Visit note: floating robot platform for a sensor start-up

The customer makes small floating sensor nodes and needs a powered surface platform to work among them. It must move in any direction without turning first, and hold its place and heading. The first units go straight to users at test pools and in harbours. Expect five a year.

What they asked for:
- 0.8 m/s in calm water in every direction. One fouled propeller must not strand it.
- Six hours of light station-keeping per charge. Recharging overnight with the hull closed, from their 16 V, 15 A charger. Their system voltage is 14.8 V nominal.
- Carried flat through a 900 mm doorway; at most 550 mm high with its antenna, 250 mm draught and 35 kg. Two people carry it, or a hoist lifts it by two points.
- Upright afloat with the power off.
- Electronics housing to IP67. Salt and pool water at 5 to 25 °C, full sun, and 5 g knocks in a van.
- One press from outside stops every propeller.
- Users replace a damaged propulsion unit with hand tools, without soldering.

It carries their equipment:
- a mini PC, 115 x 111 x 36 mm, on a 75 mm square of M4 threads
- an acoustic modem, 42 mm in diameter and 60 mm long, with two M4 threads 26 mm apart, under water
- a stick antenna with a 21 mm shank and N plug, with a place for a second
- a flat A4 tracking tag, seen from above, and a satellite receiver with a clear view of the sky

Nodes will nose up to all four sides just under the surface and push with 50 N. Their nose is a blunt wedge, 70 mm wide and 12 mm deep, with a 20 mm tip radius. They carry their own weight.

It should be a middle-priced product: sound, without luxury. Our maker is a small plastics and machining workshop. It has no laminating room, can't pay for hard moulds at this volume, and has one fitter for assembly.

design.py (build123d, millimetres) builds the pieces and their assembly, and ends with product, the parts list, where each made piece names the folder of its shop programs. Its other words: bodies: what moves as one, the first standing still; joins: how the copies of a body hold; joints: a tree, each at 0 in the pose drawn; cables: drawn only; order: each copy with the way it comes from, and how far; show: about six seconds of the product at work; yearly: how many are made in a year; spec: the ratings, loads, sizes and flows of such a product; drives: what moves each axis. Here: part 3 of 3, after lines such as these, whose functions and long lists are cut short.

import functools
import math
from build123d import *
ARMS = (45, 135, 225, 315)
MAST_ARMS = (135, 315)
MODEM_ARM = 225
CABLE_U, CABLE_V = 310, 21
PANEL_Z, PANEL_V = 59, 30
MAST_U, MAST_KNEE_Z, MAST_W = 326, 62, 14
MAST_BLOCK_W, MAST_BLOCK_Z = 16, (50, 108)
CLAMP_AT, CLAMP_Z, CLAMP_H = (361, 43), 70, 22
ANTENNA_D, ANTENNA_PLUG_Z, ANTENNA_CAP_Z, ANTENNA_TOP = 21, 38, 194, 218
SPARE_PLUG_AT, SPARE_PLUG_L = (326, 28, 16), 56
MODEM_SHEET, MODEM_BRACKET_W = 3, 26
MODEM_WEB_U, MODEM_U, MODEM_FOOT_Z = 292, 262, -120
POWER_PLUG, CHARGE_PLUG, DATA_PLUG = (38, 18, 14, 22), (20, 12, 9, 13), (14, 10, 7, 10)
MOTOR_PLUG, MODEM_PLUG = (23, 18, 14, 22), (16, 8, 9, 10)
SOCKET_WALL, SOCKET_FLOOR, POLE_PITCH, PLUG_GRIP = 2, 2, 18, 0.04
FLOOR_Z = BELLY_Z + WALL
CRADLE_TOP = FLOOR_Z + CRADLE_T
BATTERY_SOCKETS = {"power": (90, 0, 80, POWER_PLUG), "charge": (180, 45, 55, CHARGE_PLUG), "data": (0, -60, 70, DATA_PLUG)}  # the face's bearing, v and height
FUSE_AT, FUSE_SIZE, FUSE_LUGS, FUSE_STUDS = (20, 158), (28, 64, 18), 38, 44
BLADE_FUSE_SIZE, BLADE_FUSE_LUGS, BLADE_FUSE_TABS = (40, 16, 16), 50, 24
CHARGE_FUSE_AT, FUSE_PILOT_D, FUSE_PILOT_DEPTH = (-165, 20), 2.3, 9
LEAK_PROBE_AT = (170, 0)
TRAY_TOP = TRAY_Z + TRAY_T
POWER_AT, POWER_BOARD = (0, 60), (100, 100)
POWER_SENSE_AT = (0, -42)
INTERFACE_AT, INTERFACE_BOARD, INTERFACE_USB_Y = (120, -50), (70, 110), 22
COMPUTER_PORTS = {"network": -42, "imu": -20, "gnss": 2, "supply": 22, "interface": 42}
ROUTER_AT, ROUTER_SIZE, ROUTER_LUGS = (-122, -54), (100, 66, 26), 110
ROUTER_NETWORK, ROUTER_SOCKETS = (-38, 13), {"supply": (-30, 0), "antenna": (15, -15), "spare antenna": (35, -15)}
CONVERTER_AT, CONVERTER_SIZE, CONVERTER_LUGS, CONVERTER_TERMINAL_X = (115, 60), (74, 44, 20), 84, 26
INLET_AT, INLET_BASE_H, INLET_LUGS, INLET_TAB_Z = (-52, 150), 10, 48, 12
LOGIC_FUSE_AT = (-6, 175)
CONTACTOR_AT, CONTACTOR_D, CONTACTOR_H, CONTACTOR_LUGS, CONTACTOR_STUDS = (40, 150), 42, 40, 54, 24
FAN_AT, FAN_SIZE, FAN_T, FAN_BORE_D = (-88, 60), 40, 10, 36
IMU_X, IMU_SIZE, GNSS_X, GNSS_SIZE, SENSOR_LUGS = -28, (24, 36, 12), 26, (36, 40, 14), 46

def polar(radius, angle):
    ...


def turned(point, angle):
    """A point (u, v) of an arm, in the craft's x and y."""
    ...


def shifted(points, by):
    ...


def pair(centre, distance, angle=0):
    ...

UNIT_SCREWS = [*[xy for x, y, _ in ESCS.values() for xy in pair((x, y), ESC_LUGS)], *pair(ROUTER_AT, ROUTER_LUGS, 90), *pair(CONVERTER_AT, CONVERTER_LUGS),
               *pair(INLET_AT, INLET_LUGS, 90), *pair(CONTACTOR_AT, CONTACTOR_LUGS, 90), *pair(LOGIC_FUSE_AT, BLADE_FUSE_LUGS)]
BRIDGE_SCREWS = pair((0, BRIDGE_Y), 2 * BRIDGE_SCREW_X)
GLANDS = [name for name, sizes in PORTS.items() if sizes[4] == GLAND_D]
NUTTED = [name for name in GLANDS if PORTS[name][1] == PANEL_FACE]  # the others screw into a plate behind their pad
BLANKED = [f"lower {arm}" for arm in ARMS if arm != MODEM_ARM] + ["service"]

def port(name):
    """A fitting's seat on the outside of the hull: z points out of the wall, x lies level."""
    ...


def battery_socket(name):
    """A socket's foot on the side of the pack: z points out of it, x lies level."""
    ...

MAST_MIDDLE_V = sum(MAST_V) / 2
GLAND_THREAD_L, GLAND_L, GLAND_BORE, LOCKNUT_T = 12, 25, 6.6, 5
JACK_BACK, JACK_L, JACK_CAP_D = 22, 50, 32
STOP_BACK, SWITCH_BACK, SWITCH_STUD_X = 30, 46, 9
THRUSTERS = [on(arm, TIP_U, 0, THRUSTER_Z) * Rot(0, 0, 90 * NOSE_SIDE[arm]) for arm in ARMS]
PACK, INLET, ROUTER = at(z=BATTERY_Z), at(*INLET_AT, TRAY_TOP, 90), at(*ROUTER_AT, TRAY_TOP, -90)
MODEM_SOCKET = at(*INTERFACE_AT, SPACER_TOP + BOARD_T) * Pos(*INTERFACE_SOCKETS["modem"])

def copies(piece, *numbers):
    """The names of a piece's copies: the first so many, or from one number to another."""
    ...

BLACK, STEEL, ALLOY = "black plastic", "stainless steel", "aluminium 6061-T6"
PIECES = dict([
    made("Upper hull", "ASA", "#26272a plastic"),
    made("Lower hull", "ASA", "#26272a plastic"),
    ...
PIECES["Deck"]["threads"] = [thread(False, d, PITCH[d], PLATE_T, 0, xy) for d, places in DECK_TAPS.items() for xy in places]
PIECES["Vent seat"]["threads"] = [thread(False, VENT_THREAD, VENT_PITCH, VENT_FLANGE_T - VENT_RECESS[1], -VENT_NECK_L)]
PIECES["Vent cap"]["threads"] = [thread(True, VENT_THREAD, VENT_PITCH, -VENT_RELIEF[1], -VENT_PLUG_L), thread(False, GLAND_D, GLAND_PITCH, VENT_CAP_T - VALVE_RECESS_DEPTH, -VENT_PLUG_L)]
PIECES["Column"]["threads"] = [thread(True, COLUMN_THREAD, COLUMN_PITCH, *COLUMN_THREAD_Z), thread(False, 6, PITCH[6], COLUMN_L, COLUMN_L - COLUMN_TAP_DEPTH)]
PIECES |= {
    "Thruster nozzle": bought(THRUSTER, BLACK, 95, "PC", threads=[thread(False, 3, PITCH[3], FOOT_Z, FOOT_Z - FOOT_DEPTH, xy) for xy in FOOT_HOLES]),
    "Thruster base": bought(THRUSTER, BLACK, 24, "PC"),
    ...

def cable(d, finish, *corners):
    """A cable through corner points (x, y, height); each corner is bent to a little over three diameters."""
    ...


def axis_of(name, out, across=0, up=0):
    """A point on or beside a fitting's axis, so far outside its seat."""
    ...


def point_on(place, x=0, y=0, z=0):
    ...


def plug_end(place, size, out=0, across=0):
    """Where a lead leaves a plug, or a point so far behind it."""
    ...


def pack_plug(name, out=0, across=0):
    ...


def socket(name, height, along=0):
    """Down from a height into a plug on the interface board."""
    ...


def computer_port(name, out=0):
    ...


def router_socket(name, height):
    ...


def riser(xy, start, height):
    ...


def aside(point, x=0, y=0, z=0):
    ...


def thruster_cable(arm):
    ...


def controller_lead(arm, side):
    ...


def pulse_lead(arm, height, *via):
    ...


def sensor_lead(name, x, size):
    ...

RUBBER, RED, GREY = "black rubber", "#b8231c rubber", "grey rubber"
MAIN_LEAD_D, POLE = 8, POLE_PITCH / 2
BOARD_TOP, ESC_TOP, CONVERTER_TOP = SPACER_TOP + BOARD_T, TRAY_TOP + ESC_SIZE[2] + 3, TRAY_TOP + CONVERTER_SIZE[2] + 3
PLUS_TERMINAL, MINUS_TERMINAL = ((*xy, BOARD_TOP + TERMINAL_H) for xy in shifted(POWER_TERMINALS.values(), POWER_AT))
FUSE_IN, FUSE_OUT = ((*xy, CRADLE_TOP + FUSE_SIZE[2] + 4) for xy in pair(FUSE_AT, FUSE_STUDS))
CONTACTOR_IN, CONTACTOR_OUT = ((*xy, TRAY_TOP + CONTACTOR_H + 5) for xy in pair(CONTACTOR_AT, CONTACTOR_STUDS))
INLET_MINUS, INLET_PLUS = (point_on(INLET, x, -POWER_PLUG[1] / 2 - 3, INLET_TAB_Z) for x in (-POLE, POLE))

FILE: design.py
TRAY_MINUS, TRAY_PLUS = (plug_end(INLET * Pos(0, 0, INLET_BASE_H), POWER_PLUG, 0, x) for x in (-POLE, POLE))
SWITCH_IN, SWITCH_OUT = (axis_of("switch", 4 - SWITCH_BACK, x) for x in (-SWITCH_STUD_X - 4, SWITCH_STUD_X + 4))
PACK_MINUS, PACK_PLUS = (pack_plug("power", 0, x) for x in (-POLE, POLE))
# Corners of the plus lead: a slack loop of 275 behind the pack's plug, the climb outside the tray's rim, and a slack loop of 240 to the tray's plug.
# It runs 30 straight at the studs of fuse and switch, for its lugs.
PACK_LOOP_AT, CLIMB_X, TRAY_LOOP_X, TRAY_LOOP_Z = (-112, 172), 104, -104, 64
PACK_LOOP = [(PACK_PLUS[0], PACK_LOOP_AT[1], PACK_PLUS[2]), (*PACK_LOOP_AT, PACK_PLUS[2]), (PACK_LOOP_AT[0], *FUSE_IN[1:])]
CLIMB = [(CLIMB_X, *FUSE_OUT[1:]), (CLIMB_X, *SWITCH_IN[1:])]
TRAY_LOOP = [(TRAY_LOOP_X, *SWITCH_OUT[1:]), (TRAY_LOOP_X, TRAY_PLUS[1], TRAY_LOOP_Z), (*TRAY_PLUS[:2], TRAY_LOOP_Z)]
# The minus lead is tied to it all the way, beside the fuse's holder and under the switch's studs
PAIR_GAP, STUD_GAP, HOLDER_GAP = MAIN_LEAD_D + 1, MAIN_LEAD_D + 4, (FUSE_SIZE[0] + MAIN_LEAD_D) / 2
MINUS_RUN = [aside(PACK_LOOP[0], x=POLE_PITCH, y=PAIR_GAP), aside(PACK_LOOP[1], y=PAIR_GAP), aside(PACK_LOOP[2], y=PAIR_GAP),
             aside(FUSE_IN, x=-40, y=PAIR_GAP), aside(FUSE_IN, x=-16, y=HOLDER_GAP), aside(FUSE_OUT, x=16, y=HOLDER_GAP),
             aside(CLIMB[0], y=STUD_GAP), aside(CLIMB[1], x=-STUD_GAP, z=-STUD_GAP),
             aside(TRAY_LOOP[0], z=-STUD_GAP), aside(TRAY_LOOP[1], y=-STUD_GAP, z=-STUD_GAP / 2), aside(TRAY_LOOP[2], y=-POLE_PITCH)]
LOGIC_IN, LOGIC_OUT = pair(LOGIC_FUSE_AT, BLADE_FUSE_TABS, 180)
CHARGE_OUT, CHARGE_IN = pair(CHARGE_FUSE_AT, BLADE_FUSE_TABS, 90)
LOGIC_TOP, CHARGE_TOP = (base + BLADE_FUSE_SIZE[2] + 3 for base in (TRAY_TOP, CRADLE_TOP))
CONVERTER_IN, CONVERTER_OUT = (shifted([(x, -11), (x, 0), (x, 11)], CONVERTER_AT) for x in (-CONVERTER_TERMINAL_X, CONVERTER_TERMINAL_X))
NETWORK_PORT = point_on(ROUTER, ROUTER_NETWORK[0], ROUTER_SIZE[1] / 2 + 3, ROUTER_NETWORK[1])
USB_PORT = (INTERFACE_AT[0] - INTERFACE_BOARD[0] / 2 + 1, INTERFACE_AT[1] + INTERFACE_USB_Y, BOARD_TOP + 3)
SPARE_PLUG_TOP = SPARE_PLUG_AT[2] + SPARE_PLUG_L

# Battery rail: 4S pack, 10.5 to 16 V, 150 A; keyed plug, 125 A fuse beside the pack, 150 A main switch, keyed plug on the tray; fine-stranded 16 mm2 silicone leads. It carries 71 A steady and 99 A in a run-up.
#   Plus and minus run as a tied pair, which leaves 0.3 uT across the compass at 71 A and 0.4 at 99: a degree of heading. The controller takes that off by the pack's current.
#   The pack reports its current, charge, cell voltages and temperature to the interface board by its SMBus lead, armed or not; the controller throttles back before the pack would cut off.
# Thruster rail: battery rail through the 150 A contactor and the power board; a 30 A fuse and 4 mm2 leads to each 35 A driver.
#   A relay on the interface board first charges the rail's 4 mF through 10 ohm; the contactor closes when the rail has come within 1.5 V of the pack.
#   Motors 1 to 4: each on its driver by a three-core cable through the upper gland of its arm, and a keyed plug. The driver limits it to 24 A, and reports the current
#   on the lead that brings its pulses from the interface board; the controller holds it to a steady 17 A and 35 N. The motors are sensorless, and have neither brake nor encoder.
# 12 V rail: converter, fed ahead of the contactor through a 7.5 A fuse; computer 1.2 A, router 0.4 A, interface board with fan, relay and contactor coil 0.5 A.
# 5 V rail: the interface board's switching regulator, 0.5 A, for microcontroller, watchdog, modem, leak probe and the pack's port; the computer's USB for inertial unit and receiver.
# Plugs on the interface board: JST XH with 2 poles for the coil, 3 for each driver, 4 for the supply and 8 for the hull; JST PH with 2 for the fan and 3 for the power board. Only the drivers' are alike.
# Stop: the button on the hull feeds the coils of contactor and relay. A monostable holds each coil's transistor on only while the program keeps toggling a pin; it drops after 0.2 s.
# Charging: 16 V 15 A from the jack through a 20 A fuse beside the pack to its protected charging socket.
# Heat: at full steady thrust drivers and converter give 35 W to the tray; the columns take 1.2 W/K to the water, and the fan 2.4 W/K to the hull's air. The tray stays 21 K over the water.
# The tray lifts out wired, once its power plug, four motor plugs, the modem's, two coaxial plugs and the one plug of stop button, leak probe and pack are pulled from above.
# A thruster or the modem comes off once its terminal block is unscrewed from the cores and its gland is slackened; the coaxial leads' MCX plugs, 6 across, pass their glands.
# Leads for drivers' supply, main current and logic feed are single cores, drawn without their ring lugs, nuts, boots and ties; each other cable holds all the cores of its unit
CABLES = [
    *[thruster_cable(arm) for arm in ARMS],
    *[controller_lead(arm, side) for arm in ARMS for side in (-1, 1)],
    cable(MAIN_LEAD_D, RED, PACK_PLUS, *PACK_LOOP, FUSE_IN),
    cable(MAIN_LEAD_D, RED, FUSE_OUT, *CLIMB, SWITCH_IN),
    cable(MAIN_LEAD_D, RED, SWITCH_OUT, *TRAY_LOOP, TRAY_PLUS),
    cable(MAIN_LEAD_D, RUBBER, PACK_MINUS, *MINUS_RUN, TRAY_MINUS),
    cable(MAIN_LEAD_D, RED, INLET_PLUS, (-24, *INLET_PLUS[1:]), (6, *CONTACTOR_IN[1:]), CONTACTOR_IN),
    cable(MAIN_LEAD_D, RED, CONTACTOR_OUT, (41, 128, CONTACTOR_OUT[2]), (PLUS_TERMINAL[0], 110, PLUS_TERMINAL[2]), PLUS_TERMINAL),
    cable(MAIN_LEAD_D, RUBBER, INLET_MINUS, (MINUS_TERMINAL[0], *INLET_MINUS[1:]), MINUS_TERMINAL),
    cable(2.5, RED, CONTACTOR_IN, (CONTACTOR_IN[0], LOGIC_IN[1], CONTACTOR_IN[2]), *riser(LOGIC_IN, LOGIC_TOP, CONTACTOR_IN[2])[::-1]),
    cable(2.5, RED, *riser(LOGIC_OUT, LOGIC_TOP, 48), (70, 112, 48), *riser(CONVERTER_IN[2], CONVERTER_TOP, 44)[::-1]),
    cable(2.5, RUBBER, MINUS_TERMINAL, (0, 72, 26), (56, 60, 26), *riser(CONVERTER_IN[1], CONVERTER_TOP, 26)[::-1]),
    cable(2.5, RED, *riser(CONVERTER_IN[0], CONVERTER_TOP, 52), *socket("supply", 52, -3)),
    cable(2.5, RUBBER, *riser(CONVERTER_OUT[0], CONVERTER_TOP, 24), (149.5, 30, 24), *socket("supply", 24, 2.5)),
    cable(3, RUBBER, *riser(CONVERTER_OUT[1], CONVERTER_TOP, 58), (84, 30, 58), (52, 0, 26), computer_port("supply", 48), computer_port("supply")),
    cable(3, RUBBER, *riser(CONVERTER_OUT[2], CONVERTER_TOP, 64), (78, 34, 64), (50, -24, 56), *router_socket("supply", 40)),
    pulse_lead(45, 34, (106, 8)), pulse_lead(135, 42, (-66, 2), (80, 2)), pulse_lead(225, 36, (-80, -4)), pulse_lead(315, 20, (116, 6)),
    cable(2.5, GREY, *riser(shifted([POWER_SENSE_AT], POWER_AT)[0], BOARD_TOP + 7, 22), (24, -14, 22), (84, -44, 26), *socket("bus", 26)),
    cable(2.5, GREY, (CONTACTOR_AT[0] + CONTACTOR_D / 2, CONTACTOR_AT[1], 14), (110, 140, 14), (156, 96, 30), (158, 0, 30), *socket("coil", 30)),
    cable(2, GREY, *riser((FAN_AT[0] + FAN_SIZE / 2 - 1, FAN_AT[1]), TRAY_TOP + FAN_T, 48), (-60, -12, 48), (20, -12, 48), (100, -37, 40), *socket("fan", 36)),
    cable(3, GREY, axis_of("stop", -STOP_BACK), axis_of("stop", -STOP_BACK - 24), *socket("hull", 48, 7.5)),
    cable(2, GREY, *riser(LEAK_PROBE_AT, FLOOR_Z + 4, -100), (208, -50, -60), (208, -58, 40), *socket("hull", 40, 2.5)),
    cable(3, GREY, pack_plug("data"), pack_plug("data", 48), (200, -75, 34), *socket("hull", 34, -5)),
    cable(6, RUBBER, *[turned(p, MODEM_ARM) for p in [(MODEM_U, 0, MODEM_FOOT_Z - MODEM_SHEET), (MODEM_U, 0, -96), (277, -27, -92), (CABLE_U, -CABLE_V, -92), (CABLE_U, -CABLE_V, 4)]],
          axis_of(f"lower {MODEM_ARM}", GLAND_L + 20), axis_of(f"lower {MODEM_ARM}", -40), *[(*polar(240, angle), 30) for angle in (245, 270, 295, 320)],
          plug_end(MODEM_SOCKET, MODEM_PLUG, 28), plug_end(MODEM_SOCKET, MODEM_PLUG)),
    cable(6, RUBBER, axis_of("jack", -JACK_BACK), axis_of("jack", -JACK_BACK - 30), (-215, PANEL_V, -40), *riser(CHARGE_IN, CHARGE_TOP, -80)[::-1]),
    cable(6, RUBBER, *riser(CHARGE_OUT, CHARGE_TOP, pack_plug("charge")[2]), pack_plug("charge", 30), pack_plug("charge")),
    cable(4, GREY, computer_port("interface"), (COMPUTER_PORTS["interface"], USB_PORT[1], computer_port("interface")[2]), USB_PORT),
    cable(4, "#2a62a8 rubber", computer_port("network"), (COMPUTER_PORTS["network"], NETWORK_PORT[1], computer_port("network")[2]), NETWORK_PORT),
    sensor_lead("imu", IMU_X, IMU_SIZE), sensor_lead("gnss", GNSS_X, GNSS_SIZE),
    cable(4.5, RUBBER, *[turned((*CLAMP_AT, z), MAST_ARMS[0]) for z in (ANTENNA_PLUG_Z, 18)], (-345, 150, 30), (-368, 30, 52), axis_of("antenna", GLAND_L + 48),
          axis_of("antenna", -40), *router_socket("antenna", 50)),
    cable(4.5, RUBBER, *[turned(p, MAST_ARMS[1]) for p in [*riser(SPARE_PLUG_AT[:2], SPARE_PLUG_TOP, 108), (MAST_U, MAST_MIDDLE_V, MAST_BLOCK_Z[1] + 4)]], (326, -40, 78),
          axis_of("spare antenna", GLAND_L + 22), axis_of("spare antenna", -44), *[(*polar(238, angle), 8) for angle in (355, 330, 305, 280, 255)], (-120, -165, 46), *router_socket("spare antenna", 46)),
    cable(1.5, STEEL, axis_of("jack", JACK_L), axis_of("jack", JACK_L + 22, 0, -6), axis_of("jack", JACK_L + 10, 0, -34), axis_of("jack", 8, 0, -34), axis_of("jack", 2, 0, -JACK_CAP_D / 2)),  # the cap's lanyard
]


# ---------------------------------------------------------------- assembly

def put(names, way=(0, 0, 1), travel=60):
    return {"put": [names] if isinstance(names, str) else names, "from": list(way), "travel": travel}


def outward(name):
    return Plane(port(name)).z_dir


def from_inside(copy, name):
    """Down through the mouth, then out against the wall."""
    return {"put": [copy], "path": [list(outward(name) * -130), [0, 0, 120]]}


def fitting_steps(name, fitting, seal, nut=None):
    """The seal goes on the fitting's thread, the fitting through the wall, and its nut, if it has one, on from inside."""
    return [{"group": name, "steps": [{"put": [fitting]}, put(seal, -outward(name), 40)]}, put("@" + name, outward(name), 40), *([from_inside(nut, name)] if nut else [])]


def pack_steps(plug, name):
    """Down through the mouth, then into the side of the pack."""
    return {"put": [plug], "path": [list(Plane(battery_socket(name)).z_dir * BATTERY_SOCKETS[name][3][2]), [0, 0, 260]]}


def propeller_of(k):
    return f"{'Right' if k % 2 else 'Left'} propeller-{(k + 1) // 2}"


def turning(k):
    return [f"Thruster rotor-{k}", f"Thruster shaft-{k}", propeller_of(k), f"Thruster tail-{k}"]


def standing(k):
    return [*[f"Thruster {part}-{k}" for part in ("nozzle", "base", "nose", "stator")], *copies("Thruster bush", 2 * k - 1, 2 * k)]


def pod_steps(k):
    """The pod is one unit, whose three spigots find the lower deck; its bolts follow at once, from above. With it off, the tip float lifts away from the thruster's screws."""
    return [{"group": f"pod {k}", "steps": [{"put": standing(k) + turning(k)}, put(f"Thruster bracket-{k}", travel=20), put(copies("Thruster screw", 4 * k - 3, 4 * k)),
                                            put(copies("Short sleeve", 3 * k - 2, 3 * k), travel=20), put(f"Tip float-{k}")]},
            put(f"@pod {k}", BELOW), put([*copies("Tip bolt", 2 * k - 1, 2 * k), f"Eye bolt-{k}"], travel=140)]


def mast_steps(k, arm):
    out, across, back = turned((1, 0, 0), arm), turned((0, 1, 0), arm), turned((0, -1, 0), arm)
    antenna = [put(["Antenna base-1", "Antenna tube-1", "Antenna cap-1"])] if arm == MAST_ARMS[0] else []
    return [put(f"Mast block-{k}"), put(copies("Mast bolt", 2 * k - 1, 2 * k), across, 30), put(copies("Mast nut", 2 * k - 1, 2 * k), back, 15),
            put(f"Antenna clamp-{k}", out, 30), put(copies("Clamp screw", 2 * k - 1, 2 * k), out, 20), *antenna, put(f"Small nut-{k}", travel=30), put(f"Clamp screw-{4 + k}", out, 20)]


BELOW = (0, 0, -1)
TRAY_SCREWS = len(UNIT_SCREWS + BRIDGE_SCREWS)
ORDER = [
    {"put": ["Lower deck-1"]},
    put(copies("Grommet", 5), BELOW, 20), put(copies("Post", 4)),
    {"group": "modem", "steps": [{"put": ["Modem bracket-1"]}, put("Acoustic modem-1", BELOW, 20), put(copies("Short screw", 2), travel=20)]},
    put("@modem", BELOW), put(copies("Post washer", 5, 8), BELOW, 30), put(copies("Post screw", 5, 8), BELOW, 30),
    put(copies("Sleeve", 12)), put(copies("Float", 4), travel=70),
    # The hull is bonded on the bench, with clamps all round its flanges, and tested for leaks with its ports plugged.
    # A ring as thick as the deck is bolted on each root sleeve meanwhile, so that the bond takes up the flanges' tolerance.
    {"group": "drum", "steps": [{"put": ["Upper hull-1"]}, *[{"put": [f"Gland plate-{k}"], "path": [list(outward(f"thruster {arm}") * -40), [0, 0, -120]]} for k, arm in enumerate(ARMS, 1)],
                                put("Lid seat-1", BELOW, 120), put(copies("Insert M4", 8), travel=20)]},
    {"group": "hull", "steps": [{"put": ["Lower hull-1"]}, put(copies("Column", 4), BELOW, 150), put("Cradle-1", travel=160), put(copies("Column nut", 4), travel=160),
                                put(copies("Insert M4", 9, 12), travel=150), put("Hull bed-1", BELOW, 120), put(copies("Root sleeve", 4), BELOW, 30), put("@drum")]},
    put("@hull", travel=170),
    {"group": "deck", "steps": [{"put": ["Deck-1"]}, put(copies("Deck strip", 2) + copies("Mast strip", 2) + copies("Mast stay", 2)), put(copies("Strip washer", 10), travel=20),
                                put(copies("Strip screw", 10), travel=20), put(copies("Gap bolt", 4), travel=100), put(copies("Jam nut", 4), BELOW, 40)]},
    put("@deck", travel=200), put(copies("Deck washer", 12) + copies("Post washer", 4), travel=20),
    put(copies("Root bolt", 4) + copies("Post screw", 4), travel=100), put(copies("Deck nut", 4), BELOW, 30),
    *[step for k in range(1, 5) for step in (put(f"Gap block-{k}", BELOW), put(f"Deck nut-{4 + k}", BELOW, 30))],
    *[step for k in range(1, 5) for step in pod_steps(k)],
    *[step for k, name in enumerate(GLANDS, 1) for step in fitting_steps(name, f"Cable gland-{k}", f"Gland seal-{k}", name in NUTTED and f"Gland nut-{NUTTED.index(name) + 1}")],
    *[put(f"Blanking plug-{k}", outward(name), 20) for k, name in enumerate(BLANKED, 1)],
    *fitting_steps("jack", "Charge jack-1", "Panel seal-1", "Jack nut-1"), *fitting_steps("stop", "Stop button-1", "Stop seal-1", "Stop nut-1"),
    from_inside("Main switch-1", "switch"), put("Panel seal-2", outward("switch"), 20), put("Switch boot-1", outward("switch"), 20),
    *[step for k, arm in enumerate(MAST_ARMS, 1) for step in mast_steps(k, arm)], put("Spare plug-1", turned((0, -1, 0), MAST_ARMS[1])),
    put(["Main fuse-1", "Charge fuse-1", "Leak probe-1"], travel=260), put(copies("Holder screw", 4), travel=260),
    put("Battery-1", travel=260), put(copies("Strap pad", 4), travel=170), put(copies("Battery strap", 2), travel=260), put(copies("Short screw", 3, 6), travel=260),
    pack_steps("Power plug-1", "power"), pack_steps("Charge plug-1", "charge"), pack_steps("Data plug-1", "data"),
    {"group": "bridge", "steps": [{"put": ["Sensor bridge-1"]}, put(["Inertial unit-1", "Satellite receiver-1"]), put(copies("Unit screw", TRAY_SCREWS + 1, TRAY_SCREWS + 4)), put(copies("Small nut", 3, 6), BELOW, 70)]},
    {"group": "interface", "steps": [{"put": ["Interface board-1"]}, put("Modem socket-1", travel=20)]},
    {"group": "electronics", "steps": [
        {"put": ["Tray-1"]}, put(copies("Tray handle", 2)), put(copies("Handle screw", 4), BELOW), put(copies("Speed controller", 4)),
        put(copies("Spacer", 8) + copies("Computer spacer", 4)), put(["Power board-1", "Fan-1"]), put("@interface"), put(copies("Board screw", 12)),
        put(["Router-1", "Converter-1", "Power socket-1", "Logic fuse-1", "Contactor-1", "Computer-1", "Desiccant-1"]), put(copies("Computer screw", 4), BELOW), put("@bridge"),
        put([*copies("Unit screw", TRAY_SCREWS), "Desiccant screw-1"], travel=90)]},
    put("@electronics", travel=140), put(copies("Tray screw", 4), travel=140),
    # The cables of thrusters and modem came in bare through their glands; each terminal block is screwed to its cores at the mouth, and then plugged in
    put([*copies("Motor plug", 4), "Modem plug-1", "Power plug-2"], travel=140), put("Lid seal-1", travel=20),
    {"group": "lid", "steps": [{"put": ["Lid ring-1"]}, put("Window-1", travel=20), put("Vent seat-1", travel=20)]},
    {"group": "vent", "steps": [{"put": ["Vent cap-1"]}, put("Valve seal-1", travel=20), put("Vent valve-1", travel=30)]},
    put("@lid"), put(copies("Lid screw", 8)), put("Vent seal-1", travel=20), put("@vent", travel=30), put(copies("Tape", 3), travel=20), put("Marker-1", travel=20),
]

JOINS = [
    ["Upper hull-1", "Lower hull-1", "glue"], ["Lid seat-1", "Upper hull-1", "glue"], ["Cradle-1", "Lower hull-1", "glue"],
    ["Window-1", "Lid ring-1", "glue"], ["Vent seat-1", "Window-1", "glue"], ["Leak probe-1", "Lower hull-1", "glue"], ["Hull bed-1", "Lower hull-1", "glue"],
    ["Lid seal-1", "Lid seat-1", "glue"],
    *[[plate, "Upper hull-1", "glue"] for plate in copies("Gland plate", 4)],
    *[[name, "Lower hull-1", "glue"] for name in copies("Column", 4) + copies("Root sleeve", 4)],
    *[[f"Short sleeve-{k}", f"Thruster bracket-{(k + 2) // 3}", "glue"] for k in range(1, 13)],
    *[[tape, sheet, "glue"] for tape in copies("Tape", 3) for sheet in ("Marker-1", "Window-1")],
    *[[f"Strap pad-{k}", f"Battery strap-{(k + 1) // 2}", "glue"] for k in range(1, 5)],
    *[[f"Blanking plug-{k}", f"Cable gland-{GLANDS.index(name) + 1}", "press"] for k, name in enumerate(BLANKED, 1)],  # gripped by the gland's seal under its cap nut
    # The plugs are gripped by their sprung contacts
    *[[plug, "Battery-1", "press"] for plug in ("Power plug-1", "Charge plug-1", "Data plug-1")], ["Power plug-2", "Power socket-1", "press"],
    *[[f"Motor plug-{k}", f"Speed controller-{k}", "press"] for k in range(1, 5)], ["Modem plug-1", "Modem socket-1", "press"],
    ["Modem socket-1", "Interface board-1", "solder"], ["Antenna base-1", "Antenna clamp-1", "clamp"],
]


def thrust(*turns):
    return {f"propeller {k}": 360 * n for k, n in enumerate(turns, 1)}


product = {
    "name": "APad omnidirectional surface robot",
    "yearly": 5,
    "pieces": PIECES,
    "bodies": {"hull": ["Lower deck-1"], **{f"rotor {k}": turning(k) for k in range(1, 5)}},
    "joins": JOINS,
    "joints": [{"name": f"propeller {k}", "type": "hinge", "on": "hull", "moves": f"rotor {k}", "at": list(place.position), "axis": list(Plane(place).x_dir * (1 if k % 2 else -1))}
               for k, place in enumerate(THRUSTERS, 1)],  # a positive turn pushes the craft the way that the nose points
    "drives": [{"joint": f"propeller {k}", "by": [f"Thruster stator-{k}", f"Thruster rotor-{k}"], "rated": 0.35, "peak": 0.5, "speed": 21600, "brake": False} for k in range(1, 5)],
    "cables": CABLES,
    "order": ORDER,
    "show": [{"move": thrust(-3, -3, 3, 3), "seconds": 1.5}, {"move": thrust(-6, 0, 6, 0), "seconds": 1.5},
             {"move": thrust(-3, -3, 9, -3), "seconds": 1.5}, {"move": thrust(0, 0, 6, -6), "seconds": 1.5}],
    "spec": {"size": [756, 756, None], "grams": 25000, "volts": 14.8, "ip": 67,
             # The four arms are alike: half the craft's weight on an eye, and a thruster's peak thrust
             "loads": [{"on": "Eye bolt-4", "newtons": 135, "way": [0, 0, 1]}, {"on": "Thruster nozzle-4", "newtons": 52, "way": list(Plane(THRUSTERS[3]).x_dir)}]},
}
